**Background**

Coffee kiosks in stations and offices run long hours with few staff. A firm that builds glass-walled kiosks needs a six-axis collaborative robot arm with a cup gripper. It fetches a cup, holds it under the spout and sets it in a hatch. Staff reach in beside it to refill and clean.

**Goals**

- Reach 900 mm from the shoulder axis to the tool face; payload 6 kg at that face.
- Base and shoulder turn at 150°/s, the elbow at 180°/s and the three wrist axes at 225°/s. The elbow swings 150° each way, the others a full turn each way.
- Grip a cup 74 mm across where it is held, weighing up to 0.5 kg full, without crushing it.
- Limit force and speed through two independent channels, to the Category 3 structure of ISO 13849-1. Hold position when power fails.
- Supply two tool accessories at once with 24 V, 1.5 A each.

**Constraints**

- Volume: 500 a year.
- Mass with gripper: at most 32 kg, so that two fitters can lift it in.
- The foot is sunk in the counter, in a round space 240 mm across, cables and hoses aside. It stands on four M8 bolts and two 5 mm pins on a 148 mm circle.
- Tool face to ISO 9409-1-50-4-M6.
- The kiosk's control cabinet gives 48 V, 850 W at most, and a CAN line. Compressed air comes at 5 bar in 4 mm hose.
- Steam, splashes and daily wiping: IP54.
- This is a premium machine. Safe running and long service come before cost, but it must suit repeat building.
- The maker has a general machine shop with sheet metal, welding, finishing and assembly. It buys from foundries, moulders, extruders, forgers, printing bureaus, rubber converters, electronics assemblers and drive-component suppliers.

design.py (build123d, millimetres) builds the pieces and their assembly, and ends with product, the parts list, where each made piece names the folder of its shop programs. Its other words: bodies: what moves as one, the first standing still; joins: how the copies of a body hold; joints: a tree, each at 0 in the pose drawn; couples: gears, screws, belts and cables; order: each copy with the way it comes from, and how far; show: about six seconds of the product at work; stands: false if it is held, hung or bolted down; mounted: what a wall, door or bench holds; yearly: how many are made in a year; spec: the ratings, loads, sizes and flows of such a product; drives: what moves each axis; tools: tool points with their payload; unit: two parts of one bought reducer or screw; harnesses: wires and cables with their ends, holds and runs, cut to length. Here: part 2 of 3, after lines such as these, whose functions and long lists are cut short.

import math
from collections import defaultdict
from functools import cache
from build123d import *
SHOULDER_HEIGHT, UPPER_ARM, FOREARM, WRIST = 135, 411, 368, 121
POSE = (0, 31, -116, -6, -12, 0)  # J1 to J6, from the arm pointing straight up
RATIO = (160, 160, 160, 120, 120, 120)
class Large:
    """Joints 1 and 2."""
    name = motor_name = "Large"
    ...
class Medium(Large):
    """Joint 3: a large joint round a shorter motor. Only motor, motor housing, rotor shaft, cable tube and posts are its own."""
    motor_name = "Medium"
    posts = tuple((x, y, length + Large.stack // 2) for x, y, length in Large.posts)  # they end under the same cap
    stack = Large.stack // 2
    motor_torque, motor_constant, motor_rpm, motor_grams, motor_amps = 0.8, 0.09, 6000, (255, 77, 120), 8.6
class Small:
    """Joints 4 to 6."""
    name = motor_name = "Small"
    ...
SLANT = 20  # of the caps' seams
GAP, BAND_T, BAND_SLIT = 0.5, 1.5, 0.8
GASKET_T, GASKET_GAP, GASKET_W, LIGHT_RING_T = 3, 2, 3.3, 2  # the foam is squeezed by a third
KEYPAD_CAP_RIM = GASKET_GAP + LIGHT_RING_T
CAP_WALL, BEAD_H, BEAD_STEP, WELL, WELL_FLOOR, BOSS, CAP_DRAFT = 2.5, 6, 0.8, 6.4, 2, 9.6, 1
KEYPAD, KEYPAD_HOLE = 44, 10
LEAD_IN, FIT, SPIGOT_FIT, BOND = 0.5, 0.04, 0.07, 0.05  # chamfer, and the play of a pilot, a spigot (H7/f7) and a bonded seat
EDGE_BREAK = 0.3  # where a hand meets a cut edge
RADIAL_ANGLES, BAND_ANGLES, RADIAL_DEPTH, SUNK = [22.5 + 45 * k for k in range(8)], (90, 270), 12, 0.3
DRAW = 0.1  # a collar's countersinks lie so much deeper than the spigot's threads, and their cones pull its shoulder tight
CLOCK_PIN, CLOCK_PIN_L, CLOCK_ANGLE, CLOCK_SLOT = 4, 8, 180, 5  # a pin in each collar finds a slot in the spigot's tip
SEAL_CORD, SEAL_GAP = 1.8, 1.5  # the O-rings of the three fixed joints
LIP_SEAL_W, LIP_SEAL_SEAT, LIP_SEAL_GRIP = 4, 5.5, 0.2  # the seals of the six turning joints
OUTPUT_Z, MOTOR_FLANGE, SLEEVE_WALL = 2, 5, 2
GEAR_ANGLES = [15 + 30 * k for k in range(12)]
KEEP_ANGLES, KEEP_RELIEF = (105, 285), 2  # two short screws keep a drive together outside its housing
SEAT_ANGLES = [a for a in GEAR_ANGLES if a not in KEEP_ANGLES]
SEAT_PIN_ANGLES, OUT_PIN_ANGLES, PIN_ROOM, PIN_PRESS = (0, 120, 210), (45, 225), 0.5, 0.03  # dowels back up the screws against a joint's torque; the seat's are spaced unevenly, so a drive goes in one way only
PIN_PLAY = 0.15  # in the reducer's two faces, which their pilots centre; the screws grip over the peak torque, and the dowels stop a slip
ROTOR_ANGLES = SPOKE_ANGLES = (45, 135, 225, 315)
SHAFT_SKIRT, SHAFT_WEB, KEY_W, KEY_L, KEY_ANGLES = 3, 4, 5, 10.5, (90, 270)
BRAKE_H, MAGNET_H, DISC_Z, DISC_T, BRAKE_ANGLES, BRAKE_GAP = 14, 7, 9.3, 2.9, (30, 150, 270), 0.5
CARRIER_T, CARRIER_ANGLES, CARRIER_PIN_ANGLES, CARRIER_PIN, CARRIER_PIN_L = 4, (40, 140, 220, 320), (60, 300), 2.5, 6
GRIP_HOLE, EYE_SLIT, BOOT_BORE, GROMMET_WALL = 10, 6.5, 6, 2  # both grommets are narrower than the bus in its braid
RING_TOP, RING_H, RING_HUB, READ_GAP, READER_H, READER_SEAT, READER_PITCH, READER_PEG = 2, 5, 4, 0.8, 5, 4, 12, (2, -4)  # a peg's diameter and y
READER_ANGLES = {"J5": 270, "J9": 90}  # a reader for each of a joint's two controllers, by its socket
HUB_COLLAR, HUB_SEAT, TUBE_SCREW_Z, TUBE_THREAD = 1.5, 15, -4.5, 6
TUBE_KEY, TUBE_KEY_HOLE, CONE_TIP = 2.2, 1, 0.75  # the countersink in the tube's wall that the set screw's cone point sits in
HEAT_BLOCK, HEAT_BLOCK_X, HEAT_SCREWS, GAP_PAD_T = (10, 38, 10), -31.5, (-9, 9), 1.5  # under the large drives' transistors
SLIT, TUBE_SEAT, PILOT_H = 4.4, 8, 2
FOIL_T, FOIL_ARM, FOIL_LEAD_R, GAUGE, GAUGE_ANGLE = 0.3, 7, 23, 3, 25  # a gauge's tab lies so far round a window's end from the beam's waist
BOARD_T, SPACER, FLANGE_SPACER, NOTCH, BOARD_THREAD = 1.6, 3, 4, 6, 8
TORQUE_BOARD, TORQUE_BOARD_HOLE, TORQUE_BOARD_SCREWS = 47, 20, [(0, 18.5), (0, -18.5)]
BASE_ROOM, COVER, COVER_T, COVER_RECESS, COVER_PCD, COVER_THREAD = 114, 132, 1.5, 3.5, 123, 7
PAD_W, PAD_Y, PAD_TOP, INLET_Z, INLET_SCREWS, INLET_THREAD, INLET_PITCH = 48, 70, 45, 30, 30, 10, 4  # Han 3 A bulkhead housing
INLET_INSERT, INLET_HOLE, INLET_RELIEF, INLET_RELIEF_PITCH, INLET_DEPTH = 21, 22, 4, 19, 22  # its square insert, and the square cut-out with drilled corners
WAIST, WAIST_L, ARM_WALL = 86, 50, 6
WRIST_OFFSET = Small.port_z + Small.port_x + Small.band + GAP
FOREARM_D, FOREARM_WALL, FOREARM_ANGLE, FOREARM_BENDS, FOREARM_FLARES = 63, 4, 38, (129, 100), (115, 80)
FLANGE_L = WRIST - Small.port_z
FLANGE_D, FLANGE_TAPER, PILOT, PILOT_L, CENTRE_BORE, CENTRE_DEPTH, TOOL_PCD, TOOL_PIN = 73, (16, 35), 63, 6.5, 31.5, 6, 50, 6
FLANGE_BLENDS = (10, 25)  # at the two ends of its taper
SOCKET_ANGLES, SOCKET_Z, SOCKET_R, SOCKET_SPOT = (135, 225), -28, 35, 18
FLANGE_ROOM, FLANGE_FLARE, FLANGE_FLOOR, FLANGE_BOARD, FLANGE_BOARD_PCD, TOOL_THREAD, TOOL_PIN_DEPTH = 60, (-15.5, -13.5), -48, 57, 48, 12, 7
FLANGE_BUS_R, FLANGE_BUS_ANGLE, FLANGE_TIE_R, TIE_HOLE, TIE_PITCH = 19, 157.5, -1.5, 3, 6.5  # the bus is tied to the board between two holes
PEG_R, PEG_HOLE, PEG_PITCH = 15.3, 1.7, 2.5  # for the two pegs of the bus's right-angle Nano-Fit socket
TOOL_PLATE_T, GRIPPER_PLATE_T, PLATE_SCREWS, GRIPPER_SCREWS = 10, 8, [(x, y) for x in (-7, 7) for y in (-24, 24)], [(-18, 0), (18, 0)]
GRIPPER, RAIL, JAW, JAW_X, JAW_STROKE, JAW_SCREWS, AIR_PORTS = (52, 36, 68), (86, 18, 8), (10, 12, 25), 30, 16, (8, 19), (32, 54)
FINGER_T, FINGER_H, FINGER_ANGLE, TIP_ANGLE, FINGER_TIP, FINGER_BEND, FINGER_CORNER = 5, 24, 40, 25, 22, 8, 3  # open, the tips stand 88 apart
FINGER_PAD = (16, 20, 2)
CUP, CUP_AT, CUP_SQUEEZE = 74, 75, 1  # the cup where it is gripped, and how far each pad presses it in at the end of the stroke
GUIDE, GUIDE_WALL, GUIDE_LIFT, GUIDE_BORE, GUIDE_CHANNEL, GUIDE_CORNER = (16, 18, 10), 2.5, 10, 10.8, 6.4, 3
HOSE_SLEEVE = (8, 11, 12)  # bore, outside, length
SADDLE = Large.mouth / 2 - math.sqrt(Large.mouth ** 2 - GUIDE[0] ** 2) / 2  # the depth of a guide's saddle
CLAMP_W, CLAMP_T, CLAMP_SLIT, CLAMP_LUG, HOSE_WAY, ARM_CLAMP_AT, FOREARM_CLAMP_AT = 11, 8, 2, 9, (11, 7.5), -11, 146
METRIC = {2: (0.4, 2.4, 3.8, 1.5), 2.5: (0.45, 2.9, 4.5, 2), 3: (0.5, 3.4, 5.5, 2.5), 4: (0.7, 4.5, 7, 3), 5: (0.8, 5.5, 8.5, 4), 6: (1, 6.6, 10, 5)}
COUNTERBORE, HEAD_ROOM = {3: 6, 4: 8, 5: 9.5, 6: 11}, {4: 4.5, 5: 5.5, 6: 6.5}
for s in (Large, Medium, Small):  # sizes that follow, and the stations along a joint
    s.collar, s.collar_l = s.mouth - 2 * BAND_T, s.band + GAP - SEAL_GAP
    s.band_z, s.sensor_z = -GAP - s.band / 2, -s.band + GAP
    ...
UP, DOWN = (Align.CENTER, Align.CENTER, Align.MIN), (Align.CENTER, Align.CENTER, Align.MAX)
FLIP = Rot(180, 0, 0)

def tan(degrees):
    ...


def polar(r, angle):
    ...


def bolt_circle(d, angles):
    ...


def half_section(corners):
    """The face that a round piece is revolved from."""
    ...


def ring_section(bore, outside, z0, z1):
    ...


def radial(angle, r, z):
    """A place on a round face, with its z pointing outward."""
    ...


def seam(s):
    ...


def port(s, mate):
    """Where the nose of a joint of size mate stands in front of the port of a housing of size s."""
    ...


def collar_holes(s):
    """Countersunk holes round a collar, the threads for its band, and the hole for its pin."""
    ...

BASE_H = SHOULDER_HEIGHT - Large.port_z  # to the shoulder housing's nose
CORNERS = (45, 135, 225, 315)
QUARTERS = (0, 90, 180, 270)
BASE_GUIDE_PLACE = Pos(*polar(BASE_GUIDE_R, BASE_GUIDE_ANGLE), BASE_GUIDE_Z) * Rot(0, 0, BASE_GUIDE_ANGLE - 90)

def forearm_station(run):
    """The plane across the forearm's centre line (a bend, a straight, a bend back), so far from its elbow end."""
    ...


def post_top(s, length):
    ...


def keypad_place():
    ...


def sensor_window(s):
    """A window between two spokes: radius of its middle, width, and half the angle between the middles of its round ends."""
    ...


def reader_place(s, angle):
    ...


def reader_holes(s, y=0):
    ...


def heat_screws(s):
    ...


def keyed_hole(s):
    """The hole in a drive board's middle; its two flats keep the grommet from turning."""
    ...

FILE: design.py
def make_torque_board():
    with BuildPart() as board:
        with BuildSketch():
            Circle(TORQUE_BOARD / 2)
            Circle(TORQUE_BOARD_HOLE / 2, mode=Mode.SUBTRACT)
            with Locations(*TORQUE_BOARD_SCREWS):
                Circle(1.35, mode=Mode.SUBTRACT)
        extrude(amount=BOARD_T)
    return board.part


def bus_holes(r, pitch):
    """Two holes in the flange board, one on each side of the bus."""
    return [tuple((Rot(0, 0, FLANGE_BUS_ANGLE) * Pos(r, side * pitch / 2)).position)[:2] for side in (-1, 1)]


def make_flange_board():
    with BuildPart() as board:
        with BuildSketch():
            Circle(FLANGE_BOARD / 2)
            with PolarLocations(FLANGE_BOARD_PCD / 2, 4):
                Circle(1.35, mode=Mode.SUBTRACT)
            with Locations(*bus_holes(FLANGE_TIE_R, TIE_PITCH)):
                Circle(TIE_HOLE / 2, mode=Mode.SUBTRACT)
            with Locations(*bus_holes(PEG_R, PEG_PITCH)):
                Circle(PEG_HOLE / 2, mode=Mode.SUBTRACT)
        extrude(amount=BOARD_T)
    return board.part


# ---------------------------------------------------------------- flange, gripper and hose fittings

def tool_flange_outline():
    """Outside from the collar to the face, the centring bore, and the room from its floor to the collar."""
    s = Small
    outside = [(s.collar / 2, -SEAL_GAP), (s.collar / 2, -GAP - s.band), (s.mouth / 2, -GAP - s.band, EDGE_BREAK), (s.mouth / 2, -FLANGE_TAPER[0]), (FLANGE_D / 2 + 0.5, -FLANGE_TAPER[1]),
               (FLANGE_D / 2 - 0.5, PILOT_L - FLANGE_L, 1), ((PILOT - 0.02) / 2, PILOT_L - FLANGE_L), ((PILOT - 0.02) / 2, -FLANGE_L, LEAD_IN)]
    centre = [(CENTRE_BORE / 2, -FLANGE_L, LEAD_IN), (CENTRE_BORE / 2, CENTRE_DEPTH - FLANGE_L), (0, CENTRE_DEPTH - FLANGE_L)]
    room = [(0, FLANGE_FLOOR), (FLANGE_ROOM / 2, FLANGE_FLOOR), (FLANGE_ROOM / 2, FLANGE_FLARE[0]), (s.spigot / 2, FLANGE_FLARE[1]), (s.spigot / 2, -SEAL_GAP, LEAD_IN)]
    return outside, centre, room


def make_tool_flange():
    outside, centre, room = tool_flange_outline()
    holes = collar_holes(Small)
    with BuildPart() as flange:
        revolve(half_section(outside + centre + room), Axis.Z)
        for depth, radius in zip(FLANGE_TAPER, FLANGE_BLENDS):
            fillet(flange.edges().filter_by_position(Axis.Z, -depth - 0.1, -depth + 0.1), radius)
        with Locations((0, 0, -FLANGE_L)):
            with Locations(*bolt_circle(TOOL_PCD, CORNERS)):
                Cylinder(3, TOOL_THREAD, align=UP, mode=Mode.SUBTRACT)
            with Locations((-TOOL_PCD / 2, 0)):
                Cylinder(TOOL_PIN / 2, TOOL_PIN_DEPTH, align=UP, mode=Mode.SUBTRACT)
        with Locations(*[(x, y, FLANGE_FLOOR) for x, y in bolt_circle(FLANGE_BOARD_PCD, FLANGE_BOARD_ANGLES)]):
            Cylinder(1.25, BOARD_THREAD, align=DOWN, mode=Mode.SUBTRACT)
        with Locations(*[radial(a, SOCKET_R, SOCKET_Z) for a in SOCKET_ANGLES]):  # M10 x 0.75 for the two M8 sockets
            Cylinder(SOCKET_SPOT / 2, 12, align=UP, mode=Mode.SUBTRACT)
            Cylinder(5, 8, align=DOWN, mode=Mode.SUBTRACT)
        add(holes, mode=Mode.SUBTRACT)
    return flange.part


FLANGE_BOARD_ANGLES = [a + 22.5 for a in QUARTERS]
PLATE_PILOT, PLATE_PILOT_H, GRIPPER_PILOT = 20, 2, 26


def tool_plate_outline():
    return [(0, -4), ((CENTRE_BORE - FIT) / 2, -4, LEAD_IN), ((CENTRE_BORE - FIT) / 2, 0), (PILOT / 2, 0, LEAD_IN), (PILOT / 2, TOOL_PLATE_T, LEAD_IN),
            (PLATE_PILOT / 2, TOOL_PLATE_T, LEAD_IN), (PLATE_PILOT / 2, TOOL_PLATE_T - PLATE_PILOT_H - 1), (0, TOOL_PLATE_T - PLATE_PILOT_H - 1)]


def make_tool_plate():
    """Goes on the ISO 9409-1-50-4-M6 face."""
    with BuildPart() as plate:
        revolve(half_section(tool_plate_outline()), Axis.Z)
        with Locations(*[(x, y, TOOL_PLATE_T) for x, y in bolt_circle(TOOL_PCD, CORNERS)]):
            CounterBoreHole(METRIC[6][1] / 2, COUNTERBORE[6] / 2, HEAD_ROOM[6])
        with Locations((-TOOL_PCD / 2, 0)):
            Hole(TOOL_PIN / 2 + 0.01)
        with Locations(*PLATE_SCREWS):
            Hole(2)
    return plate.part


def gripper_plate_outline():
    top = GRIPPER_PLATE_T
    return [(0, -PLATE_PILOT_H), ((PLATE_PILOT - FIT) / 2, -PLATE_PILOT_H, LEAD_IN), ((PLATE_PILOT - FIT) / 2, 0), (PILOT / 2, 0, LEAD_IN), (PILOT / 2, top, LEAD_IN),
            ((GRIPPER_PILOT - FIT) / 2, top), ((GRIPPER_PILOT - FIT) / 2, top + PLATE_PILOT_H, LEAD_IN), (0, top + PLATE_PILOT_H)]


def make_gripper_plate():
    with BuildPart() as plate:
        revolve(half_section(gripper_plate_outline()), Axis.Z)
        with Locations(*[(x, y, GRIPPER_PLATE_T) for x, y in PLATE_SCREWS]):
            CounterBoreHole(METRIC[4][1] / 2, COUNTERBORE[4] / 2, HEAD_ROOM[4])
        with Locations(*[Pos(x, y) * FLIP for x, y in GRIPPER_SCREWS]):
            CounterBoreHole(METRIC[5][1] / 2, COUNTERBORE[5] / 2, HEAD_ROOM[5])
    return plate.part


def finger_line(out=0.0):
    """The finger's gripping side, or a line so far behind it: x runs from the root to the tip, y away from the cup."""
    r = CUP / 2 + FINGER_PAD[2]
    depth = r - CUP_SQUEEZE - (JAW_X + JAW[0] / 2 - JAW_STROKE)
    back, front = CUP_AT - (r + out) * tan(FINGER_ANGLE / 2), CUP_AT + (r + out) * tan(TIP_ANGLE / 2)
    dx, dy = polar(FINGER_TIP + out * tan(TIP_ANGLE / 2), -TIP_ANGLE)
    return [(0, out), (back - depth / tan(FINGER_ANGLE), out), (back, depth + out), (front, depth + out), (front + dx, depth + out + dy)]


FINGER_ROOT = 2  # from the gripper's rail


def make_finger():
    with BuildPart() as finger:
        with BuildSketch() as outline:
            Polygon(*finger_line(), *finger_line(FINGER_T)[::-1], align=None)
            for out in (0, FINGER_T):
                for corner, more in zip(finger_line(out)[1:], (FINGER_T - out, out, out)):
                    fillet(outline.vertices().sort_by_distance(corner)[0], FINGER_BEND + more)
        extrude(amount=FINGER_H / 2, both=True)
        fillet([edge for edge in finger.edges().filter_by(GeomType.LINE) if math.isclose(edge.length, FINGER_T, abs_tol=1e-3)], FINGER_CORNER)
        with Locations(*[Pos(x - FINGER_ROOT, 0, 0) * Rot(90, 0, 0) for x in JAW_SCREWS]):
            Hole(METRIC[4][1] / 2)
    return finger.part


def make_finger_pad():
    with BuildPart() as pad:
        with BuildSketch():
            RectangleRounded(*FINGER_PAD[:2], 2)
        extrude(amount=FINGER_PAD[2])
    return pad.part


def guide_profile():
    """The extruded section: a saddle that sits on a band, a bore for the sleeve, and a channel for the screw's head."""
    w, h, _ = GUIDE
    with BuildSketch() as profile:
        Rectangle(w, 2 * h)
        fillet(profile.vertices().group_by(Axis.Y)[-1], GUIDE_CORNER)
        with Locations((0, -Large.mouth / 2)):
            Circle(Large.mouth / 2, mode=Mode.SUBTRACT)
        with Locations((0, GUIDE_LIFT)):
            Circle(GUIDE_BORE / 2, mode=Mode.SUBTRACT)
            Rectangle(GUIDE_CHANNEL, GUIDE_LIFT - GUIDE_WALL, align=(Align.CENTER, Align.MAX), mode=Mode.SUBTRACT)
    return profile.sketch


def make_hose_guide():
    """It stands under a band's screw; the hoses run through it along x."""
    (_, h, length), profile = GUIDE, Plane.YZ * guide_profile()
    with BuildPart() as guide:
        extrude(profile, length / 2, both=True)
        Hole(METRIC[3][1] / 2)
        with Locations((0, 0, h)):  # lets screw and key through
            Hole(COUNTERBORE[3] / 2, h / 2)
    return guide.part


def clamp_outline(bore):
    with BuildSketch() as outline:
        Circle(bore / 2 + CLAMP_W)
        Circle(bore / 2, mode=Mode.SUBTRACT)
        with Locations((0, bore / 2)):
            RectangleRounded(HOSE_WAY[0], 2 * HOSE_WAY[1], 1.9, mode=Mode.SUBTRACT)
        with Locations(((bore + CLAMP_W) / 2 - 3.2, CLAMP_LUG)):  # seat of the screw's head
            Rectangle(bore, bore, align=Align.MIN, mode=Mode.SUBTRACT)
        with Locations((0, CLAMP_SLIT / 2)):
            Rectangle(2 * bore, bore, align=(Align.CENTER, Align.MAX), mode=Mode.SUBTRACT)
    return outline.sketch


def make_clamp_half(bore):
    """Two of these are screwed round a link, and hold the hoses in a notch against it."""
    middle, outline = (bore + CLAMP_W) / 2, clamp_outline(bore)
    with BuildPart() as half:
        extrude(outline, CLAMP_T)
        with Locations(Pos(middle, 0, CLAMP_T / 2) * Rot(-90, 0, 0)):
            Cylinder(METRIC[3][1] / 2, CLAMP_LUG, align=UP, mode=Mode.SUBTRACT)
        with Locations(Pos(-middle, CLAMP_SLIT / 2, CLAMP_T / 2) * Rot(-90, 0, 0)):
            Cylinder(1.5, CLAMP_LUG, align=UP, mode=Mode.SUBTRACT)
    return half.part


# ---------------------------------------------------------------- bought parts

@cache
def make_screw(standard, m, length):
    _, _, head, key = METRIC[m]
    shank = [(0, -length), (m / 2, -length, (m - CONE_TIP) / 2 if standard == "ISO4027" else 0.12 * m)]
    headless = [(m / 2, 0, 0.08 * m), (0, 0)], 0, round(m / 2 + 0.01, 1)
    outline, top, key = {"ISO4762": ([(m / 2, 0), (head / 2, 0), (head / 2, m, 0.1 * m), (0, m)], m, key),
                         "ISO7380": ([(m / 2, 0), (0.95 * m, 0), (0.95 * m, 0.1 * m), (0.75 * m, 0.37 * m), (0.45 * m, 0.55 * m), (0, 0.55 * m)], 0.55 * m, m / 2 + 0.5),
                         "ISO10642": ([(m / 2, -0.62 * m), (1.12 * m, 0), (0, 0)], 0, m / 2 + 0.5),
                         "ISO4026": headless, "ISO4027": headless}[standard]
    with BuildPart() as screw:
        revolve(half_section(shank + outline), Axis.Z)
        with BuildSketch(Plane.XY.offset(top)):
            RegularPolygon(key / 2, 6, major_radius=False)
        extrude(amount=-0.45 * m, mode=Mode.SUBTRACT)
    return screw.part


def make_ring(bore, outside, height):
    with BuildPart() as ring:
        revolve(ring_section(bore, outside, 0, height), Axis.Z)
    return ring.part


def make_dowel(d, length):
    with BuildPart() as pin:
        Cylinder(d / 2, length, align=UP)
        chamfer(pin.edges().filter_by(GeomType.CIRCLE), 0.1 * d)
    return pin.part


STANDOFF_AF, STANDOFF_THREAD, STANDOFF_NECK = 5.5, 6, 0.75


def make_standoff(length, stud):
    with BuildPart() as standoff:
        Cylinder(0.59 * STANDOFF_AF, length, align=UP)
        chamfer(standoff.edges().filter_by(GeomType.CIRCLE), 0.08 * STANDOFF_AF)
        with BuildSketch():
            RegularPolygon(STANDOFF_AF / 2, 6, major_radius=False, rotation=30)
        extrude(amount=length, mode=Mode.INTERSECT)
        with Locations((0, 0, length)):
            Hole(1.5, STANDOFF_THREAD)
        revolve(half_section([(0, 0), (1.175, 0), (1.175, -STANDOFF_NECK), (1.5, -STANDOFF_NECK), (1.5, -stud, 0.3), (0, -stud)]), Axis.Z)
    return standoff.part


def make_grommet(hole, panel):
    """Pushed in with its narrow lip first."""
    bore, lip, flange = hole / 2 - GROMMET_WALL, hole / 2 + 0.6, hole / 2 + GROMMET_WALL
    with BuildPart() as grommet:
        revolve(half_section([(bore, -1.5, 0.8), (lip, -1.5, 0.8), (lip, 0), (hole / 2, 0), (hole / 2, panel),
                              (flange, panel), (flange, panel + 1.5, 0.8), (bore, panel + 1.5, 0.8)]), Axis.Z)
    return grommet.part


def make_board_grommet(s):
    """Slit, and snapped into the board round the wires. A tie squeezes its neck on them, so that their twist ends before the plugs."""
    hole, bore, top, keyed = s.board_hole / 2, BOOT_BORE / 2, BOARD_T + s.boot_h, keyed_hole(s)
    throat, flange = s.board_flats / 2 - GROMMET_WALL, hole + GROMMET_WALL
    with BuildPart() as grommet:
        revolve(half_section([(throat, -1.5, 0.8), (hole + 0.6, -1.5, 0.8), (hole + 0.6, 0), (flange, BOARD_T), (flange, BOARD_T + 1.5, 0.5), (hole, BOARD_T + 1.5),
                              (bore + GROMMET_WALL, top - 5), (bore + GROMMET_WALL, top, 0.5), (bore, top, 0.8), (bore, top - 5), (throat, BOARD_T)]), Axis.Z)
        with BuildSketch():  # the groove for the board
            Circle(flange + 1)
            add(keyed, mode=Mode.SUBTRACT)
        extrude(amount=BOARD_T, mode=Mode.SUBTRACT)
    return grommet.part


CLIP_H, CLIP_BORE = 7, 7  # height of its bore's axis


def make_cable_clip():
    with BuildPart() as clip:
        Box(19, 19, 1.5, align=UP)
        with BuildSketch(Plane.XZ):
            Rectangle(8, CLIP_H, align=(Align.CENTER, Align.MIN))
            with Locations((0, CLIP_H)):
                Circle(CLIP_BORE / 2 + 1.5)
                Circle(CLIP_BORE / 2, mode=Mode.SUBTRACT)
        extrude(amount=4, both=True)
    return clip.part


def make_seal_ring(s):
    with BuildPart() as ring:
        Torus((s.gear_od + SEAL_CORD) / 2, SEAL_CORD / 2)
    return ring.part


def make_lip_seal(s):
    """A rubber-covered case, and a thin lip without a spring that leans toward the outside."""
    case, track, w = (s.seal_seat + LIP_SEAL_GRIP) / 2, (s.seal_track - LIP_SEAL_GRIP) / 2, LIP_SEAL_W
    with BuildPart() as seal:
        revolve(half_section([(case - 1.3, 0), (case, 0), (case, w, 0.3), (track + 1.4, w), (track, 1), (track + 0.5, 0.6), (track + 1.8, w - 1), (case - 1.3, w - 1)]), Axis.Z)
    return seal.part


@cache
def make_reducer_case(s):
    body = (s.gear_body - 0.02) / 2
    with BuildPart() as case:
        revolve(half_section([(s.gear_shaft / 2 + 0.45, -s.gear_depth), (body, -s.gear_depth, 0.8), (body, 0), (s.gear_od / 2, 0), (s.gear_od / 2, s.gear_flange), (body, s.gear_flange),
                              (body, s.gear_top - 1, 0.8), (s.out_d / 2 + 0.45, s.gear_top - 1), (s.out_d / 2 + 0.45, 2), (s.gear_shaft / 2 + 0.45, 2)]), Axis.Z)
        with Locations(*bolt_circle(s.gear_pcd, GEAR_ANGLES)):
            Hole(s.gear_m / 2 + 0.25)
        with Locations(*bolt_circle(s.gear_pcd, [-a for a in SEAT_PIN_ANGLES])):
            Hole((s.seat_pin + PIN_PLAY) / 2)
    return case.part


@cache
def make_reducer_output(s):
    bore, pilot = s.gear_shaft / 2 + 0.45, s.gear_shaft / 2 + 3
    with BuildPart() as output:
        revolve(half_section([(bore, 2.3), (s.out_d / 2, 2.3), (s.out_d / 2, s.gear_top, 0.5), (pilot, s.gear_top, 0.5), (pilot, s.gear_top - 2.5), (bore, s.gear_top - 2.5)]), Axis.Z)
        with Locations(*[(x, y, s.gear_top) for x, y in bolt_circle(s.out_pcd, RADIAL_ANGLES)]):
            Hole(s.out_m / 2, 2 * s.out_m)
        with Locations(*[(x, y, s.gear_top) for x, y in bolt_circle(s.out_pcd, [-a for a in OUT_PIN_ANGLES])]):
            Hole((s.out_pin + PIN_PLAY) / 2, s.out_pin + PIN_ROOM)
    return output.part


@cache
def make_wave_generator(s):
    with BuildPart() as shaft:
        revolve(half_section([(s.gear_bore / 2, -s.in_end), ((s.in_d - 0.02) / 2, -s.in_end, 0.5), ((s.in_d - 0.02) / 2, -s.gear_depth - 0.4),
                              (s.gear_shaft / 2, -s.gear_depth - 0.4), (s.gear_shaft / 2, s.gear_top, 0.5), (s.gear_bore / 2, s.gear_top)]), Axis.Z)
        with Locations(*[(x, y, -s.in_end) for x, y in bolt_circle(s.in_pcd, ROTOR_ANGLES)]):
            Cylinder(s.in_m / 2, 5, align=UP, mode=Mode.SUBTRACT)
    return shaft.part


def make_stator(s):
    with BuildPart() as stack:
        with BuildSketch():
            Circle(s.stator / 2)
            Circle(s.stator_bore / 2, mode=Mode.SUBTRACT)
            with PolarLocations(s.stator_bore / 2, 18):
                Rectangle(2.4, 1.2, mode=Mode.SUBTRACT)
        extrude(amount=s.stack)
        chamfer(stack.edges().filter_by(GeomType.CIRCLE).sort_by(SortBy.RADIUS)[-2:], 0.3)
    return stack.part


def make_windings(s):
    with BuildPart() as windings:
        for z in (-s.winding, s.stack):
            revolve(ring_section(s.stator_bore + 2.6, s.stator - 2 * s.stator_rim, z, z + s.winding), Axis.Z)
        with Locations((0, 0, -s.winding), (0, 0, s.stack + s.winding)):
            with PolarLocations(s.lead_r, 18, 10):
                Box(14, 1, 1.5 * s.winding, mode=Mode.SUBTRACT)  # between the coils
    return windings.part


def make_rotor(s):
    with BuildPart() as rotor:
        with BuildSketch(Plane.XY.offset(-s.overhang)):
            Circle(s.stator_bore / 2 - 0.6)
            Circle(s.rotor_bore / 2, mode=Mode.SUBTRACT)
            with PolarLocations(s.stator_bore / 2 - 0.6, 20):
                Rectangle(4, 0.5, mode=Mode.SUBTRACT)  # between the magnets
        extrude(amount=s.stack + 2 * s.overhang)
        chamfer(rotor.edges().filter_by(GeomType.CIRCLE).sort_by(SortBy.RADIUS)[:2], 0.4)
    return rotor.part


def make_bearing_ring(bore, outside, width, ball, outer):
    middle = (bore + outside) / 4
    seat, race = (outside / 2, middle + ball / 4) if outer else (bore / 2, middle - ball / 4)
    with BuildPart() as ring:
        revolve(half_section([(seat, 0, 0.3), (race, 0), (race, width), (seat, width, 0.3)]), Axis.Z)
        with Locations((0, 0, width / 2)):
            Torus(middle, ball / 2 + 0.04 * outer, mode=Mode.SUBTRACT if outer else Mode.ADD)
    return ring.part


def make_rotor_bearing_ring(s, outer):
    return make_bearing_ring(s.journal, s.bearing, s.bearing_w, s.ball, outer)


def make_tube_bearing_ring(s, outer):
    return make_bearing_ring(s.tube_journal, s.shaft_bore, s.tube_bearing_w, s.tube_ball, outer)


def make_brake_magnet(s):
    """Coil body, armature and back plate on three sleeves."""
    with BuildPart() as magnet:
        for z0, z1 in ((0, MAGNET_H), (MAGNET_H + 0.2, DISC_Z - 0.2), (DISC_Z + DISC_T + 0.2, BRAKE_H)):
            revolve(ring_section(s.journal + 2, s.brake, z0, z1), Axis.Z)
        with Locations(*bolt_circle(s.brake_pcd, BRAKE_ANGLES)):
            Cylinder(2.75, BRAKE_H, align=UP)
            Hole(METRIC[3][1] / 2)
    return magnet.part


def make_brake_disc(s):
    with BuildPart() as disc:
        with BuildSketch(Plane.XY.offset(DISC_Z)):
            Circle(s.brake_pcd / 2 - 3.5)
            Circle(s.journal / 2 - 0.05, mode=Mode.SUBTRACT)
            with PolarLocations(s.journal / 2, 2, KEY_ANGLES[0]):
                Rectangle(2.5, KEY_W - 0.1)
        extrude(amount=DISC_T)
    return disc.part


def ring_screw_place(s, r):
    return radial(180, s.journal / 2 - 0.1 + r, -RING_HUB / 2)


def make_motor_encoder_ring(s):
    """Its hub sits on the rotor shaft's end, and takes a set screw."""
    seat, outside = s.journal / 2 - 0.1 + FIT / 4, s.journal / 2 + 3
    with BuildPart() as ring:
        revolve(half_section([(seat, -RING_HUB, 0.3), (outside, -RING_HUB), (outside, RING_TOP), (s.shaft_bore / 2, RING_TOP), (s.shaft_bore / 2, 0), (seat, 0)]), Axis.Z)
        with Locations(ring_screw_place(s, -0.5)):
            Cylinder(1.25, 5, align=UP, mode=Mode.SUBTRACT)
    return ring.part


def make_encoder_reader():
    """Its foot stands on the carrier plate, with the screws at y = 0 and two pegs; its head reaches over both rings."""
    head = RING_TOP + READ_GAP
    with BuildPart() as reader:
        with BuildSketch(Plane.YZ):
            Polygon((-6, 0), (3, 0), (3, head), (12, head), (12, READER_H), (-6, READER_H), align=None)
        extrude(amount=9, both=True)
        with GridLocations(READER_PITCH, 0, 2, 1):
            with Locations((0, 0, READER_H)):
                CounterBoreHole(METRIC[2][1] / 2, METRIC[2][2] / 2 + 0.2, READER_H - READER_SEAT)
            with Locations((0, READER_PEG[1])):
                Cylinder(READER_PEG[0] / 2 - 0.01, 2, align=DOWN)
    return reader.part


def make_gauge_foil(s):
    """Its eight tabs fold into the windows, and each bonds a gauge to a beam's flank in the neutral plane, which a tilting load leaves unstrained.
    Each pair of opposite spokes makes a full bridge."""
    r, width, half = sensor_window(s)
    ends = [Rot(0, 0, spoke + side * (45 - half)) * Pos(r, 0) * Rot(0, 0, -side * (135 - half + GAUGE_ANGLE)) for spoke in SPOKE_ANGLES for side in (1, -1)]
    with BuildPart() as foil:
        with BuildSketch():
            Circle(15)
            with PolarLocations(0, 4, SPOKE_ANGLES[0]):
                Rectangle(r + 1, FOIL_ARM, align=(Align.MIN, Align.CENTER))
            Circle(12, mode=Mode.SUBTRACT)
            with Locations(*[end * Pos(width / 2 - 1, 0) for end in ends]):
                Rectangle(s.beam + 2, GAUGE, align=(Align.MIN, Align.CENTER))
            with Locations(*ends):
                Circle(width / 2 - FOIL_T, mode=Mode.SUBTRACT)
        extrude(amount=FOIL_T)
        with BuildSketch():
            with Locations(*ends):
                Rectangle(width, GAUGE, align=(Align.MIN, Align.CENTER))
            with Locations(*ends):
                Circle(width / 2 - FOIL_T, mode=Mode.SUBTRACT)
            add(Sketch([end * Circle(width / 2, mode=Mode.PRIVATE) for end in ends]), mode=Mode.INTERSECT)
        extrude(amount=s.sensor_z - s.gauge_z - GAUGE / 2)
    return foil.part

def make_inlet():
    """Bulkhead housing with its insert; its earth contact is bonded to the housing."""
    with BuildPart() as inlet:
        with BuildSketch():
            RectangleRounded(28, 40, 4)
        extrude(amount=3)
        with BuildSketch():
            RectangleRounded(24, 22, 3)
        extrude(amount=23)
        Box(INLET_INSERT, INLET_INSERT, 10, align=DOWN)
        with Locations((0, 0, 23)):
            Box(20, 18, 12, align=DOWN, mode=Mode.SUBTRACT)
        with Locations((0, 0, 11)):
            with GridLocations(INLET_PITCH, INLET_PITCH, 3, 4):
                Cylinder(0.8, 8, align=UP)
        with GridLocations(0, INLET_SCREWS, 1, 2):
            Hole(METRIC[3][1] / 2)
    return inlet.part


def make_tool_socket():
    with BuildPart() as socket:
        with BuildSketch():
            RegularPolygon(6, 6, major_radius=False)
        extrude(amount=3)
        Cylinder(5, 14)
        revolve(ring_section(5.4, 8, 1, 7), Axis.Z, mode=Mode.SUBTRACT)
        with Locations((0, 0, 7), *[(*polar(1.8, 360 * k / 7), 7) for k in range(7)]):
            Hole(0.35, 5)
    return socket.part


def make_keypad():
    with BuildPart() as keypad:
        Cylinder(KEYPAD / 2, 1.2, align=UP)
        with BuildSketch():
            Circle(KEYPAD / 2 - 2.5)
            Circle(9, mode=Mode.SUBTRACT)
            with PolarLocations(0, 2, 45, 180):
                Rectangle(KEYPAD, 2.5, mode=Mode.SUBTRACT)
            Circle(6.5)
        extrude(amount=2.6)
    return keypad.part


AIR_PORT_PLACES = [Pos(x, 0, 0) * radial(90, GRIPPER[1] / 2, z) for x, z in zip((6, -6), AIR_PORTS)]


def make_gripper_body():
    with BuildPart() as body:
        with BuildSketch():
            RectangleRounded(*GRIPPER[:2], 3)
            with GridLocations(28, GRIPPER[1], 2, 2):  # slots for position switches
                Rectangle(4, 6, mode=Mode.SUBTRACT)
        extrude(amount=GRIPPER[2])
        with Locations((0, 0, GRIPPER[2])):
            Box(*RAIL, align=UP)
        with Locations((0, 0, GRIPPER[2] + 2)):  # the jaws' T-slot
            Box(RAIL[0] - 4, JAW[1] + 3.1, 3.1, align=UP, mode=Mode.SUBTRACT)
            Box(RAIL[0] - 4, JAW[1] + 0.1, RAIL[2], align=UP, mode=Mode.SUBTRACT)
        revolve(half_section([(0, 0), (GRIPPER_PILOT / 2 + 0.5, 0), (GRIPPER_PILOT / 2, 0.5), (GRIPPER_PILOT / 2, 3), (0, 3)]), Axis.Z, mode=Mode.SUBTRACT)
        with Locations(*GRIPPER_SCREWS):
            Cylinder(2.5, 10, align=UP, mode=Mode.SUBTRACT)
        with Locations(*AIR_PORT_PLACES):
            Cylinder(2.5, 6, align=DOWN, mode=Mode.SUBTRACT)
    return body.part


def make_gripper_jaw():
    """z = 0 is the top of the gripper's rail."""
    with BuildPart() as jaw:
        with Locations((0, 0, 2.05 - RAIL[2])):
            Box(21.9, JAW[1] + 3, 3, align=UP)
            Box(21.9, JAW[1], RAIL[2] - 1, align=UP)
        Box(*JAW, align=UP)
        with Locations(*[Pos(0, 0, z) * Rot(0, 90, 0) for z in JAW_SCREWS]):
            Hole(2)
    return jaw.part


ELBOW_FITTING, AIR_BORE = (12, 18.5), 2.5  # height of the hose's axis, and reach to the collar


def make_air_fitting():
    height, reach = ELBOW_FITTING
    with BuildPart() as fitting:
        Cylinder(2.5, 4, align=DOWN)
        with BuildSketch():
            RegularPolygon(4, 6, major_radius=False)
        extrude(amount=4)
        with Locations((0, 0, 4)):
            Cylinder(5.25, 13.25, align=UP)
        with Locations(Pos(reach, 0, height) * Rot(0, 90, 0)):
            Cylinder(4.75, reach, align=DOWN)
            Cylinder(2, 15, align=DOWN, mode=Mode.SUBTRACT)
            Cylinder(AIR_BORE / 2, reach, align=DOWN, mode=Mode.SUBTRACT)
        with Locations((0, 0, height + AIR_BORE / 2)):
            Cylinder(AIR_BORE / 2, 2 * height, align=DOWN, mode=Mode.SUBTRACT)
    return fitting.part


# ---------------------------------------------------------------- the arm in its pose

ON_NOSE = Rot(0, 0, 180)
J1 = Pos(0, 0, BASE_H) * Rot(0, 0, POSE[0])
J2 = J1 * port(Large, Large) * ON_NOSE * Rot(0, 0, POSE[1])
J3 = J2 * Pos(UPPER_ARM, 0, 0) * ON_NOSE
J4 = J3 * Rot(0, 0, POSE[2]) * ON_NOSE * port(Small, Large).inverse()
FOREARM_PLACE = J4 * Rot(0, 0, POSE[3])
J5 = FOREARM_PLACE * Pos(Small.port_z - WRIST_OFFSET, 0, Small.port_z - FOREARM) * Rot(0, -90, 0)
J6 = J5 * Rot(0, 0, POSE[4]) * ON_NOSE * port(Small, Small).inverse()
FLANGE_PLACE = J6 * Rot(0, 0, POSE[5])
ARM_PLACE = J2 * Pos(UPPER_ARM / 2, 0, Large.port_z) * Rot(0, 90, 0)
TOOL = FLANGE_PLACE * Pos(0, 0, -FLANGE_L) * FLIP
GRIPPER_PLACE = TOOL * Pos(0, 0, TOOL_PLATE_T + GRIPPER_PLATE_T)


class Axle:
    """One joint: its size, the places of its housing and of the collar on its output, and the links that these belong to."""

    def __init__(self, number, size, casting, place, link, output, output_link):
        self.number, self.size, self.casting, self.place, self.link, self.output, self.output_link = number, size, casting, place, link, output, output_link
        self.name, self.rotor, self.ratio = f"J{number}", f"J{number} rotor", RATIO[number - 1]
        self.reducer = f"Reducer {size.gear}x{self.ratio}"
        self.copy = {}


AXES = [Axle(1, Large, "Large housing", J1, "shoulder", Pos(0, 0, BASE_H), "base"),
        Axle(2, Large, "Large housing", J2, "upper arm", J1 * port(Large, Large), "shoulder"),
        Axle(3, Medium, "Large housing", J3, "upper arm", J4 * port(Small, Large), "elbow"),
        Axle(4, Small, "Elbow housing", J4, "elbow", FOREARM_PLACE, "forearm"),
        Axle(5, Small, "Wrist housing", J5, "forearm", J6 * port(Small, Small), "wrist"),
        Axle(6, Small, "Wrist housing", J6, "wrist", FLANGE_PLACE, "flange")]
LINKS = ["base", "shoulder", "upper arm", "elbow", "forearm", "wrist", "flange"]

# All screws go in with medium thread locker, which also seals them; the cap screws, next to PC-ABS, have a nylon patch instead.
# The output and seat screws are of class 12.9, and are tightened crosswise: M5 to 9, M4 to 4 and M3 to 1.8 N m. The tube's set screw takes 0.2 N m.
# Each sensor's shoulder takes a bead of flange sealant before it enters its collar.
SCREWS = {"Large collar screw": ("ISO10642", Large.radial_m, Large.radial_screw), "Small collar screw": ("ISO10642", Small.radial_m, Small.radial_screw),
          "Band screw": ("ISO7380", 3, 5), "Guide screw": ("ISO7380", 3, 8), "Cover screw": ("ISO7380", 3, 6), "Inlet screw": ("ISO4762", 3, 10),
          "Cap screw": ("ISO4762", 3, 6), "Brake screw": ("ISO4762", 3, 20), "Reader screw": ("ISO4762", 2, 8), "Board screw": ("ISO4762", 2.5, 10),
          "Carrier screw": ("ISO4762", 2.5, 10), "Heat block screw": ("ISO10642", 3, 10), "Tube set screw": ("ISO4027", 3, 6), "Ring set screw": ("ISO4026", 2.5, 3),
          "Tool screw": ("ISO4762", 6, 12), "Plate screw": ("ISO4762", 4, 12), "Gripper screw": ("ISO4762", 5, 10), "Finger screw": ("ISO4762", 4, 14), "Clamp screw": ("ISO4762", 3, 16)}
for s in (Large, Small):
    SCREWS |= {f"{s.name} seat screw": ("ISO4762", s.gear_m, s.gear_flange + MOTOR_FLANGE + s.gear_grip), f"{s.name} keeper screw": ("ISO4762", s.gear_m, s.gear_flange + MOTOR_FLANGE),
               f"{s.name} output screw": ("ISO4762", s.out_m, s.out_screw), f"{s.name} rotor screw": ("ISO4762", s.in_m, 8)}

PLACES, BODIES, JOINS = defaultdict(list), defaultdict(list, base=[]), []


def point(place, *xyz):
    return [round(v, 3) for v in (place * Pos(*xyz)).position]


def way(place, *xyz):
    return [round(v, 6) for v in (place * Pos(*xyz)).position - place.position]


def put(piece, body, *places):
    """Notes copies of a piece on a body, and gives their names."""
    names = [f"{piece}-{len(PLACES[piece]) + k + 1}" for k in range(len(places))]
    PLACES[piece] += places
    BODIES[body] += names
    return names


def step(names, place, travel, side=1):
    """A step of the assembly: the copies come in along the z of that place."""
    return {"put": names, "from": way(place, 0, 0, side), "travel": travel}


def screw_in(piece, body, places, travel=30):
    """The steps for screws: one for all if they are parallel, else one for each."""
    names = put(piece, body, *places)
    if all(math.dist(way(p, 0, 0, 1), way(places[0], 0, 0, 1)) < 1e-4 for p in places):
        return [step(names, places[0], travel)]
    return [step([name], place, travel) for name, place in zip(names, places)]


def group(name, steps, place, travel, side=1):
    return [{"group": name, "steps": steps}, step([f"@{name}"], place, travel, side)]


def fit_drive(j):
    """Reducer, rotor, bearing, stator and motor housing, built on the bench."""
    s, at = j.size, lambda z: j.place * Pos(0, 0, z)
    case, output, wave = (put(f"{j.reducer} {part}", body, place * FLIP)[0] for part, body, place in (
        ("case", j.link, at(s.gear_z)), ("output", j.output_link, j.output * Pos(0, 0, s.gear_z)), ("wave generator", j.rotor, at(s.gear_z))))
    shaft, rotor, housing, stator, windings = (put(f"{s.motor_name} {part}", body, at(z))[0] for part, body, z in (
        ("rotor shaft", j.rotor, s.input_z), ("motor rotor", j.rotor, s.stack_z), ("motor housing", j.link, s.gear_z), ("motor stator", j.link, s.stack_z), ("motor windings", j.link, s.stack_z)))
    inner, outer, spring = (put(f"{s.name} {part}", body, at(z))[0] for part, body, z in (
        ("bearing inner ring", j.rotor, s.bearing_z), ("bearing outer ring", j.link, s.bearing_z), ("wave spring", j.link, s.bearing_z + s.bearing_w)))
    pins = put("Carrier pin", j.link, *[at(s.carrier_z - CARRIER_PIN_L / 2) * Pos(p) for p in bolt_circle(s.carrier_pcd, CARRIER_PIN_ANGLES)])
    seat_pins = put(f"{s.name} seat pin", j.link, *[at(s.seat_z + s.seat_pin_depth - s.seat_pin_l) * Pos(p) for p in bolt_circle(s.gear_pcd, SEAT_PIN_ANGLES)])
    JOINS.extend([[rotor, shaft, "glue"], [inner, shaft, "press"], [stator, housing, "glue"], *[[pin, housing, "press"] for pin in pins + seat_pins]])
    j.copy.update(output=output, wave=wave, rotor=rotor, stator=stator, windings=windings, motor_housing=housing)
    return [{"put": [case, output, wave]}, step([shaft], j.place, 20),
            *screw_in(f"{s.name} rotor screw", j.rotor, [at(s.input_z + SHAFT_WEB) * Pos(p) for p in bolt_circle(s.in_pcd, ROTOR_ANGLES)], 70),
            step([rotor], j.place, 75), step([inner, outer], j.place, 40),
            *group(f"{j.name} stator", [{"put": [housing]}, step(pins, j.place, 10), step(seat_pins, j.place, 20, -1),
                                        step([stator, windings], j.place, 85, -1), step([spring], j.place, 90, -1)], j.place, 115),
            *screw_in(f"{s.name} keeper screw", j.link, [at(s.gear_z - s.gear_flange) * Pos(p) * FLIP for p in bolt_circle(s.gear_pcd, KEEP_ANGLES)])]


def fit_sensor(j):
    """The lip seal, and the torque sensor with its gauges and board, from the nose's side. Its dowels are pressed in on the bench, before the gauges go on."""
    s, body, face = j.size, j.output_link, j.output * Pos(0, 0, j.size.sensor_z) * FLIP
    seal, = put(f"{s.name} lip seal", j.link, j.place * Pos(0, 0, LIP_SEAL_SEAT - LIP_SEAL_W))
    sensor, foil, board = put(f"{s.name} torque sensor", body, j.output) + put(f"{s.name} gauge foil", body, face) + put("Torque board", body, face * Pos(0, 0, SPACER))
    edge, = put("Torque board grommet", body, face * Pos(0, 0, SPACER))
    pins = put(f"{s.name} output pin", body, *[j.output * Pos(*p, OUTPUT_Z - s.out_pin) for p in bolt_circle(s.out_pcd, OUT_PIN_ANGLES)])
    JOINS.extend([[seal, j.copy["casting"], "press"], [foil, sensor, "glue"], *[[pin, sensor, "press"] for pin in pins]])
    j.copy.update(sensor=sensor, foil=foil, torque_board=board, edge=edge)
    return [step([seal], face, 15), *group(f"{j.name} sensor", [{"put": [sensor]}, step(pins, face, 15, -1), step([foil], face, 10)], face, 20),
            *screw_in(f"{s.name} output screw", body, [j.output * Pos(*p, s.out_head_z) * FLIP for p in bolt_circle(s.out_pcd, RADIAL_ANGLES)]),
            step(put("Board spacer", body, *[face * Pos(p) for p in TORQUE_BOARD_SCREWS]), face, 10), step([board], face, 10), step([edge], face, 10),
            *screw_in("Board screw", body, [face * Pos(*p, SPACER + BOARD_T) for p in TORQUE_BOARD_SCREWS])]


def fit_tube(j):
    """The cable tube with hub, bearing and output encoder ring slides in from the cap's side, and a set screw's cone point keys it to the sensor."""
    s, at = j.size, lambda z: j.output * Pos(0, 0, z)
    tube, = put(f"{s.motor_name} cable tube", j.output_link, at(-TUBE_SEAT))
    hub, inner, outer, ring = (put(f"{s.name} {part}", body, at(z))[0] for part, body, z in (
        ("encoder hub", j.output_link, s.hub_z), ("tube bearing inner ring", j.output_link, s.brake_z),
        ("tube bearing outer ring", j.rotor, s.brake_z), ("output encoder ring", j.output_link, s.encoder_z + RING_TOP - RING_H)))
    JOINS.extend([[hub, tube, "glue"], [inner, hub, "press"], [ring, hub, "glue"]])
    return [*group(f"{j.name} tube", [{"put": [hub]}, step([inner, outer], j.place, 30), step([ring], j.place, 15), step([tube], j.place, 20, -1)], j.place, 150),
            *screw_in("Tube set screw", j.output_link, [j.output * radial(0, (s.tube - TUBE_KEY + CONE_TIP) / 2 + SCREWS["Tube set screw"][2], TUBE_SCREW_Z)], 50)]


def fit_carrier(j):
    """The carrier plate, in the large joints with the heat block. The bus is then laid through the open port into its eye, and the grommet closes round it."""
    s, place = j.size, j.place * Pos(0, 0, j.size.carrier_z)
    carrier, grip = put(f"{s.name} carrier plate", j.link, place) + put(f"{s.name} bus grommet", j.link, place * Pos(s.grip_x, 0))
    j.copy.update(carrier=carrier, grip=grip)
    steps = [{"put": [carrier]}]
    if s is not Small:
        seat = place * Pos(HEAT_BLOCK_X, 0, CARRIER_T)
        block, pad = put("Heat block", j.link, seat) + put("Gap pad", j.link, seat * Pos(0, 0, HEAT_BLOCK[2]))
        JOINS.append([pad, block, "glue"])
        steps += [step([block], place, 10), *screw_in("Heat block screw", j.link, [place * Pos(p) * FLIP for p in heat_screws(s)]), step([pad], place, 10)]
    fixed, = screw_in("Carrier screw", j.link, [place * Pos(*p, CARRIER_T) for p in bolt_circle(s.carrier_pcd, CARRIER_ANGLES)], 50)
    j.copy["carrier_screw"] = fixed["put"][-1]
    return [*group(f"{j.name} carrier", steps, place, 50), fixed, step([grip], place, 10)]


def fit_back(j):
    """Brake, encoders, drive board and the cap's posts, from the cap's side. All of it comes off again by its screws."""
    s, at = j.size, lambda z: j.place * Pos(0, 0, z)
    magnet, disc, motor_ring, board = (put(f"{s.name} {part}", body, at(z))[0] for part, body, z in (
        ("brake magnet", j.link, s.brake_z), ("brake disc", j.rotor, s.brake_z), ("motor encoder ring", j.rotor, s.encoder_z), ("drive board", j.link, s.board_z)))
    readers = put("Encoder reader", j.link, *[at(s.encoder_z) * reader_place(s, angle) for angle in READER_ANGLES.values()])
    j.copy.update(brake=magnet, readers=readers, board=board, grommet=put(f"{s.name} board grommet", j.link, at(s.board_z))[0])
    j.copy["posts"] = [put(f"Cap post {length}", j.link, at(s.board_z + BOARD_T) * Pos(x, y))[0] for x, y, length in s.columns]
    return [step([magnet, disc], j.place, 70), *screw_in("Brake screw", j.link, [at(s.brake_z + BRAKE_H) * Pos(p) for p in bolt_circle(s.brake_pcd, BRAKE_ANGLES)], 60),
            *fit_tube(j), step([motor_ring], j.place, 50), *screw_in("Ring set screw", j.rotor, [at(s.encoder_z) * ring_screw_place(s, SCREWS["Ring set screw"][2])]),
            *fit_carrier(j), step(readers, j.place, 50), *screw_in("Reader screw", j.link, [at(s.encoder_z + READER_SEAT) * Pos(p) for p in reader_holes(s)], 50),
            step(put(f"Board standoff {s.standoff}", j.link, *[at(s.encoder_z) * Pos(x, y) for x, y, _ in s.columns]), j.place, 50),
            step([board], j.place, 40), step(j.copy["posts"], j.place, 40)]


def fit_pin(s, collar, body, piece):
    """The pin that clocks a spigot in this collar."""
    place = collar * radial(CLOCK_ANGLE, s.collar / 2 - SUNK - CLOCK_PIN_L, s.clock_z)
    pin, = put("Collar pin", body, place)
    JOINS.append([pin, piece, "press"])
    return step([pin], place, 12)


def fit_joint(j):
    """A whole joint in its casting."""
    s, mate = j.size, Small if j.casting == "Wrist housing" else Large
    j.copy["casting"], = put(j.casting, j.link, j.place)
    return [{"put": [j.copy["casting"]]}, fit_pin(mate, j.place * port(s, mate), j.link, j.copy["casting"]), *group(f"{j.name} drive", fit_drive(j), j.place, 135, -1),
            *screw_in(f"{s.name} seat screw", j.link, [j.place * Pos(*p, s.gear_z - s.gear_flange) * FLIP for p in bolt_circle(s.gear_pcd, SEAT_ANGLES)], 50),
            *fit_sensor(j), *fit_back(j)]


GUIDES = []


def fit_guide(seat, body):
    """A hose guide with its screw and its sleeve."""
    bore = seat * Pos(-HOSE_SLEEVE[2] / 2, 0, GUIDE_LIFT) * Rot(0, 90, 0)
    block, sleeve = put("Hose guide", body, seat) + put("Hose sleeve", body, bore)
    JOINS.append([sleeve, block, "press"])
    GUIDES.append(seat)
    return [step([block], seat, 10), *screw_in("Guide screw", body, [seat * Pos(0, 0, GUIDE_WALL)]), step([sleeve], bore, HOSE_SLEEVE[2])]


def fit_collar(s, place, body, band, guide=None):
    """The radial screws of a collar and the two halves of its band; guide is the angle at which a hose guide shares a band's screw."""
    steps = screw_in(f"{s.name} collar screw", body, [place * radial(a, s.collar / 2 - SUNK + DRAW, s.radial_z) for a in RADIAL_ANGLES], 16)
    for a in BAND_ANGLES:
        seat = place * radial(a, s.mouth / 2, s.band_z)
        steps.append(step(put(f"{s.name} {band} band", body, place * Rot(0, 0, a) * Pos(0, 0, s.band_z)), seat, s.mouth / 2 + 5))
        steps += fit_guide(seat, body) if a == guide else screw_in("Band screw", body, [seat], 10)
    return steps


def fit_cap(j):
    s, over_seam = j.size, lambda low, high: j.place * seam(j.size).location * Pos((low + high) / 2 * tan(SLANT), 0, low)
    gasket, = put(f"{s.name} cap gasket", j.link, over_seam(GASKET_GAP - GASKET_T, GASKET_GAP))
    if j is AXES[-1]:
        cap, ring, keypad = put("Keypad cap", j.link, j.place) + put("Light ring", j.link, over_seam(GASKET_GAP, KEYPAD_CAP_RIM)) + put("Keypad", j.link, j.place * keypad_place())
        JOINS.extend([[ring, cap, "glue"], [gasket, ring, "glue"], [keypad, cap, "glue"]])
        steps = [{"put": [cap]}, step([ring], j.place, 12, -1), step([keypad], over_seam(0, 0), 10)]
    else:
        cap, = put(f"{s.name} cap", j.link, j.place)
        JOINS.append([gasket, cap, "glue"])
        steps = [{"put": [cap]}]
    return [step([j.copy["grommet"]], j.place, 40), *group(f"{j.name} cap", [*steps, step([gasket], j.place, 12, -1)], j.place, 90),
            *screw_in("Cap screw", j.link, [j.place * Pos(x, y, post_top(s, length) + WELL_FLOOR) for x, y, length in s.columns])]


INLET_PLACE = radial(90, PAD_Y, INLET_Z)
CLIP_PLACE = Pos(0, 20, COVER_RECESS)
SOCKET_PLACES = [FLANGE_PLACE * radial(a, SOCKET_R, SOCKET_Z) for a in SOCKET_ANGLES]
FLANGE_BOARD_PLACE = FLANGE_PLACE * Pos(0, 0, FLANGE_FLOOR + FLANGE_SPACER) * Rot(0, 0, FLANGE_BOARD_ANGLES[0])
ARM_CLAMP_PLACE = ARM_PLACE * Pos(0, 0, ARM_CLAMP_AT)
FOREARM_CLAMP_PLACE = FOREARM_PLACE * forearm_station(FOREARM_CLAMP_AT).location


def fit_base():
    under = Pos(0, 0, COVER_RECESS - COVER_T)
    steps = [{"put": put("Base", "base", Pos())}, fit_pin(Large, AXES[0].output, "base", "Base-1"), step(put("Robot cable inlet", "base", INLET_PLACE), INLET_PLACE, 30),
             *screw_in("Inlet screw", "base", [INLET_PLACE * Pos(0, side * INLET_SCREWS / 2, 3) for side in (1, -1)], 40),
             step(put("Base cover", "base", under), FLIP, 10), *screw_in("Cover screw", "base", [under * Pos(p) * FLIP for p in bolt_circle(COVER_PCD, QUARTERS)]),
             step(put("Cable clip", "base", CLIP_PLACE), CLIP_PLACE, 70)]
    JOINS.append(["Cable clip-1", "Base cover-1", "glue"])
    return [{"group": "base", "steps": steps}, {"put": ["@base"]}]


def fit_flange():
    screws = [FLANGE_BOARD_PLACE * Pos(p) for p in bolt_circle(FLANGE_BOARD_PCD, QUARTERS)]
    return [{"put": put("Tool flange", "flange", FLANGE_PLACE)}, fit_pin(Small, FLANGE_PLACE, "flange", "Tool flange-1"),
            step(put("Flange board spacer", "flange", *[p * Pos(0, 0, -FLANGE_SPACER) for p in screws]), FLANGE_PLACE, 60),
            step(put("Flange board", "flange", FLANGE_BOARD_PLACE), FLANGE_PLACE, 60), *screw_in("Board screw", "flange", [p * Pos(0, 0, BOARD_T) for p in screws], 60),
            *[step(put("Tool socket", "flange", p), p, 25) for p in SOCKET_PLACES]]


def fit_gripper():
    plate = TOOL * Pos(0, 0, TOOL_PLATE_T)
    jaws = {body: GRIPPER_PLACE * Rot(0, 0, turn) * Pos(JAW_X, 0, GRIPPER[2] + RAIL[2]) for body, turn in (("left jaw", 0), ("right jaw", 180))}
    hand = [{"put": put("Gripper body", "flange", GRIPPER_PLACE) + [put("Gripper jaw", body, place)[0] for body, place in jaws.items()]},
            step(put("Gripper plate", "flange", plate), plate, 10, -1), *screw_in("Gripper screw", "flange", [plate * Pos(*p, HEAD_ROOM[5]) * FLIP for p in GRIPPER_SCREWS])]
    for body, jaw in jaws.items():
        root = jaw * Plane((JAW[0] / 2, 0, FINGER_ROOT), x_dir=(0, 0, 1), z_dir=(0, 1, 0)).location
        finger, = put("Finger", body, root)
        heads = [jaw * Pos(JAW[0] / 2 + FINGER_T, 0, z) * Rot(0, 90, 0) for z in JAW_SCREWS]
        hand += [step([finger], heads[0], 20), *screw_in("Finger screw", body, heads)]
        for (x0, y0), (x1, y1) in zip(finger_line()[1:], finger_line()[2:]):
            facet = root * Plane(((x0 + x1) / 2, (y0 + y1) / 2, 0), x_dir=(x1 - x0, y1 - y0, 0), z_dir=(y1 - y0, x0 - x1, 0)).location
            pad, = put("Finger pad", body, facet)
            JOINS.append([pad, finger, "glue"])
            hand.append(step([pad], facet, 10))
    JOINS.append(["Tool pin-1", "Tool flange-1", "press"])  # m6 in H7 is a transition fit, and the gripper plate keeps the pin in
    return [step(put("Tool pin", "flange", TOOL * Pos(0, 0, -6) * Pos(-TOOL_PCD / 2, 0)), TOOL, 15), step(put("Tool plate", "flange", TOOL), TOOL, 15),
            *screw_in("Tool screw", "flange", [TOOL * Pos(*p, TOOL_PLATE_T - HEAD_ROOM[6]) for p in bolt_circle(TOOL_PCD, CORNERS)]),
            *group("gripper", hand, TOOL, 15), *screw_in("Plate screw", "flange", [GRIPPER_PLACE * Pos(*p, -HEAD_ROOM[4]) for p in PLATE_SCREWS]),
            *[step(put("Air fitting", "flange", GRIPPER_PLACE * p), GRIPPER_PLACE * p, 20) for p in AIR_PORT_PLACES]]


def fit_clamp(piece, bore, place, body, link):
    sides = [place * Rot(0, 0, turn) for turn in (0, 180)]
    halves = put(piece, body, *[side * Pos(0, 0, -CLAMP_T / 2) for side in sides])
    JOINS.extend([half, link, "clamp"] for half in halves)
    return [*[step([half], side * Rot(-90, 0, 0), bore / 2 + 5) for half, side in zip(halves, sides)],
            *screw_in("Clamp screw", body, [side * Pos((bore + CLAMP_W) / 2, CLAMP_LUG) * Rot(-90, 0, 0) for side in sides])]


def fit_link(piece, body, place, s, ports, collar=False):
    """A link with a seal ring on each of its spigots."""
    steps = [{"put": put(piece, body, place)}, *[step(put(f"{s.name} seal ring", body, p * Pos(0, 0, -SEAL_GAP / 2)), p, 20, -1) for p in ports]]
    if collar:
        steps.append(fit_pin(s, place, body, f"{piece}-1"))
    return {"group": piece.lower() + " link", "steps": steps}


def fit_arm():
    """From the base outward; the caps close when the wiring is in."""
    a1, a2, a3, a4, a5, a6 = AXES
    low_port, high_port, wrist_port = J2 * port(Large, Large), J3 * port(Large, Large), J5 * port(Small, Small)
    return [*fit_base(),
            *group("J1", fit_joint(a1), J1, 30), *fit_collar(Large, a1.output, "base", "joint"), *fit_guide(BASE_GUIDE_PLACE * Pos(0, 0, SADDLE), "base"),
            *group("J2", fit_joint(a2), J2, 30), *fit_collar(Large, a2.output, "shoulder", "joint"),
            fit_link("Upper arm", "upper arm", ARM_PLACE, Large, [low_port, high_port]), step(["@upper arm link"], low_port, 20),
            *fit_collar(Large, low_port, "upper arm", "link", 90),
            *group("J3", fit_joint(a3), high_port, 20, -1), *fit_collar(Large, high_port, "upper arm", "link", 270),
            *group("J4", fit_joint(a4), J3, 30, -1), *fit_collar(Large, a3.output, "elbow", "joint", 90),
            fit_link("Forearm", "forearm", FOREARM_PLACE, Small, [wrist_port], collar=True), step(["@forearm link"], J4, 30, -1),
            *fit_collar(Small, a4.output, "forearm", "joint"),
            *group("J5", fit_joint(a5), wrist_port, 20, -1), *fit_collar(Small, wrist_port, "forearm", "link", 90),
            *group("J6", fit_joint(a6), J5, 25, -1), *fit_collar(Small, a5.output, "wrist", "joint", 270),
            *group("flange", fit_flange(), J6, 30, -1), *fit_collar(Small, a6.output, "flange", "joint", 270),
            *[each for j in AXES for each in fit_cap(j)], *fit_gripper(),
            *fit_clamp("Upper arm clamp", WAIST, ARM_CLAMP_PLACE, "upper arm", "Upper arm-1"),
            *fit_clamp("Forearm clamp", FOREARM_D, FOREARM_CLAMP_PLACE, "forearm", "Forearm-1")]


ORDER = fit_arm()


# ---------------------------------------------------------------- wiring
# The control box feeds four rails of 48 V, each through a fuse of its own. They run with the CAN pair from the inlet through the six drive boards.
#   +48V, 15 A time-lag: the motors' bridges (J3; large 11.4 A and 18.6 at peak, medium 8.6 and 13.6, small 4.2 and 7.1). Four wires each way carry the whole of it as far as J6.
#     The controller keeps the moves within this. The box's reservoir and brake chopper stay on the arm's side of the contactor; each board has a suppressor and a bank of ceramic capacitors.
#   STO, 0.5 A: makes the gate drivers' 12 V; without it no bridge can switch.
#   BRAKES, 1.6 A: the six coils (J4; 0.17 and 0.1 A), each with two low-side switches in series on its board.
#   LOGIC, 2.5 A, never switched: 3.3 V for controllers, encoders (J5, J9), torque boards (J6), motor thermistors (J7), keypad (J10) and lights,
#     and the flange board's 24 V, 3 A, which reaches each tool socket through a fuse of 1.5 A.
# Force and speed are limited in two channels. Each has its own regulator, controller, encoder reader, strain bridge with converter and line, and CAN transceiver.
# The two compare their readings, and either alone stops the joint: the drive's controller by its gate signals and one brake switch, the monitor by the 12 V and the other.
# The stop button and the door switches ramp the arm down, and then the box's two-channel safety relay opens +48V, STO and BRAKES.
# To free a trapped hand, the pendant feeds BRAKES alone and lets one brake go at a time.
# The gripper takes air at 5 bar from a 5/2 valve in the kiosk.

POWER, SIGNALS = ["+48V"] * 4 + ["GND"] * 4, ["LOGIC", "STO", "CANH", "GND", "BRAKES", "CANL"]  # pins of the two slim plugs that pass a cable tube
BUS, FLANGE_BUS = POWER[:4] + SIGNALS[:3] + POWER[4:] + SIGNALS[3:], ["LOGIC", "GND", "CANH", "CANL"]  # pins of the wide plugs, and at the flange board
BUS_AMPS = 15
AXIS_PINS = [f"{end}.{row * count + k + 1}" for row in (0, 1) for end, count in (("power", 4), ("signals", 3)) for k in range(count)]
INLET_PINS = (1, 1, 2, 2, 4, 5, 6, 7, 7, 8, 8, 10, 11, 12)  # two power wires fill one 0.5 mm2 crimp contact
# Fine wires lie loose in a braid, so that they bear the joints' twist; only the CAN pair is twisted. Size, colour and amps
BUS_WIRES = {"+48V": ("AWG24 silicone red", BUS_AMPS / 4), "GND": ("AWG24 silicone black", 3.55), "LOGIC": ("AWG24 silicone orange", 1.9), "STO": ("AWG26 silicone violet", 0.05),
             "BRAKES": ("AWG26 silicone blue", 0.8), "CANH": ("AWG26 silicone yellow twisted pair", 0.05), "CANL": ("AWG26 silicone green twisted pair", 0.05)}
FLANGE_WIRES = BUS_WIRES | {"GND": ("AWG24 silicone black", 1.7), "LOGIC": ("AWG24 silicone orange", 1.7)}
CHANNELS = {"A": "+3V3", "B": "+3V3B"}  # the drive's controller and the monitor, with their supplies
ENCODER_PINS = {k: [rail, "GND", f"SCK_{k}", f"MISO_{k}", f"CS_MOTOR_{k}", f"CS_OUTPUT_{k}"] for k, rail in CHANNELS.items()}
TORQUE_PINS = [net for k, rail in CHANNELS.items() for net in (rail, "GND", f"LINE_{k}P", f"LINE_{k}N")]
GAUGE_PINS = [net for k in CHANNELS for net in (f"EXCITE_{k}", "GND", f"SENSE_{k}P", f"SENSE_{k}N")]
PLUG_H, LEAD_ANGLE, INLINE_AT = 17, 250, 40  # a bus plug above its board, the torque lead beside the bus, and a plug pair beyond its tie bar
TORQUE_LOOP = ((14, 14, 8), (6, 8, 8))  # the torque lead's slack lies over its board, outside the tube
LEAD_LENGTHS = {Large: dict(motor=52, phases=46, thermistor=45, brake=60, J5=48, J9=45, gauge=32, tail=23, torque=193, torque_top=45, plug=65, power=40, signals=40),
                Small: dict(motor=47, phases=41, thermistor=36, brake=60, J5=40, J9=37, gauge=32, tail=23, torque=171, torque_top=45, plug=62, power=36, signals=35)}
LEAD_LENGTHS[Medium] = LEAD_LENGTHS[Large] | dict(torque=180)
BUS_LENGTHS = {"Bus 1": 228, "Bus 2": 231, "J2 tail": 102, "Bus 3": 160, "J3 tail": 90, "Bus 4": 230, "Bus 5": 200, "J5 tail": 80, "Bus 6": 204, "Bus 7": 190}
INLET_LEAD, FLANGE_LEAD, KEYPAD_LEAD, SOCKET_LEAD, INLINE_LEAD, FOREARM_LEAD = 43, 7, 85, 34, 36, 189
# The loops serve each joint's whole range; a kiosk has them cut shorter, for its own few moves
HOSE_D, HOSE_TAIL, HOSE_LENGTHS, PORT_HOSES = 4, 50, (600, 127, 149, 315, 470, 138, 510, 480), (92, 116)
HOSE_LOOPS = (((85, -15, -25), (85, 60, 15), (100, 110, 90), (150, 115, 100), (160, 70, 35), (150, 0, 2), (150, -60, 35)),
              ((15, -70, 108), (-58, -48, 108), (-82, -35, 55)), ((20, 55, -15), (85, 30, -70), (60, 30, -130), (5, 50, -80)),
              ((15, 55, 66), (-30, 50, 108), (-70, 10, 132), (-60, -38, 118), (-50, -42, 70), (-62, -25, 28), (-60, 18, 32), (-24, 50, 38), (6, 54, 20)),
              ((25, 54, -35), (95, 32, -45), (122, -12, -75), (88, -42, -115), (30, -22, -132), (8, 30, -115), (-20, 56, -72)))  # round the shoulder, J3, J4, J5 and J6


def tool_nets(socket):
    """Pins 1 to 8 of a tool socket."""
    n = 3 * socket
    return [f"IN{n + 1}", f"OUT{n + 1}", f"OUT{n + 2}", f"OUT{n + 3}", f"TOOL{socket + 1}", f"IN{n + 3}", f"IN{n + 2}", "GND"]
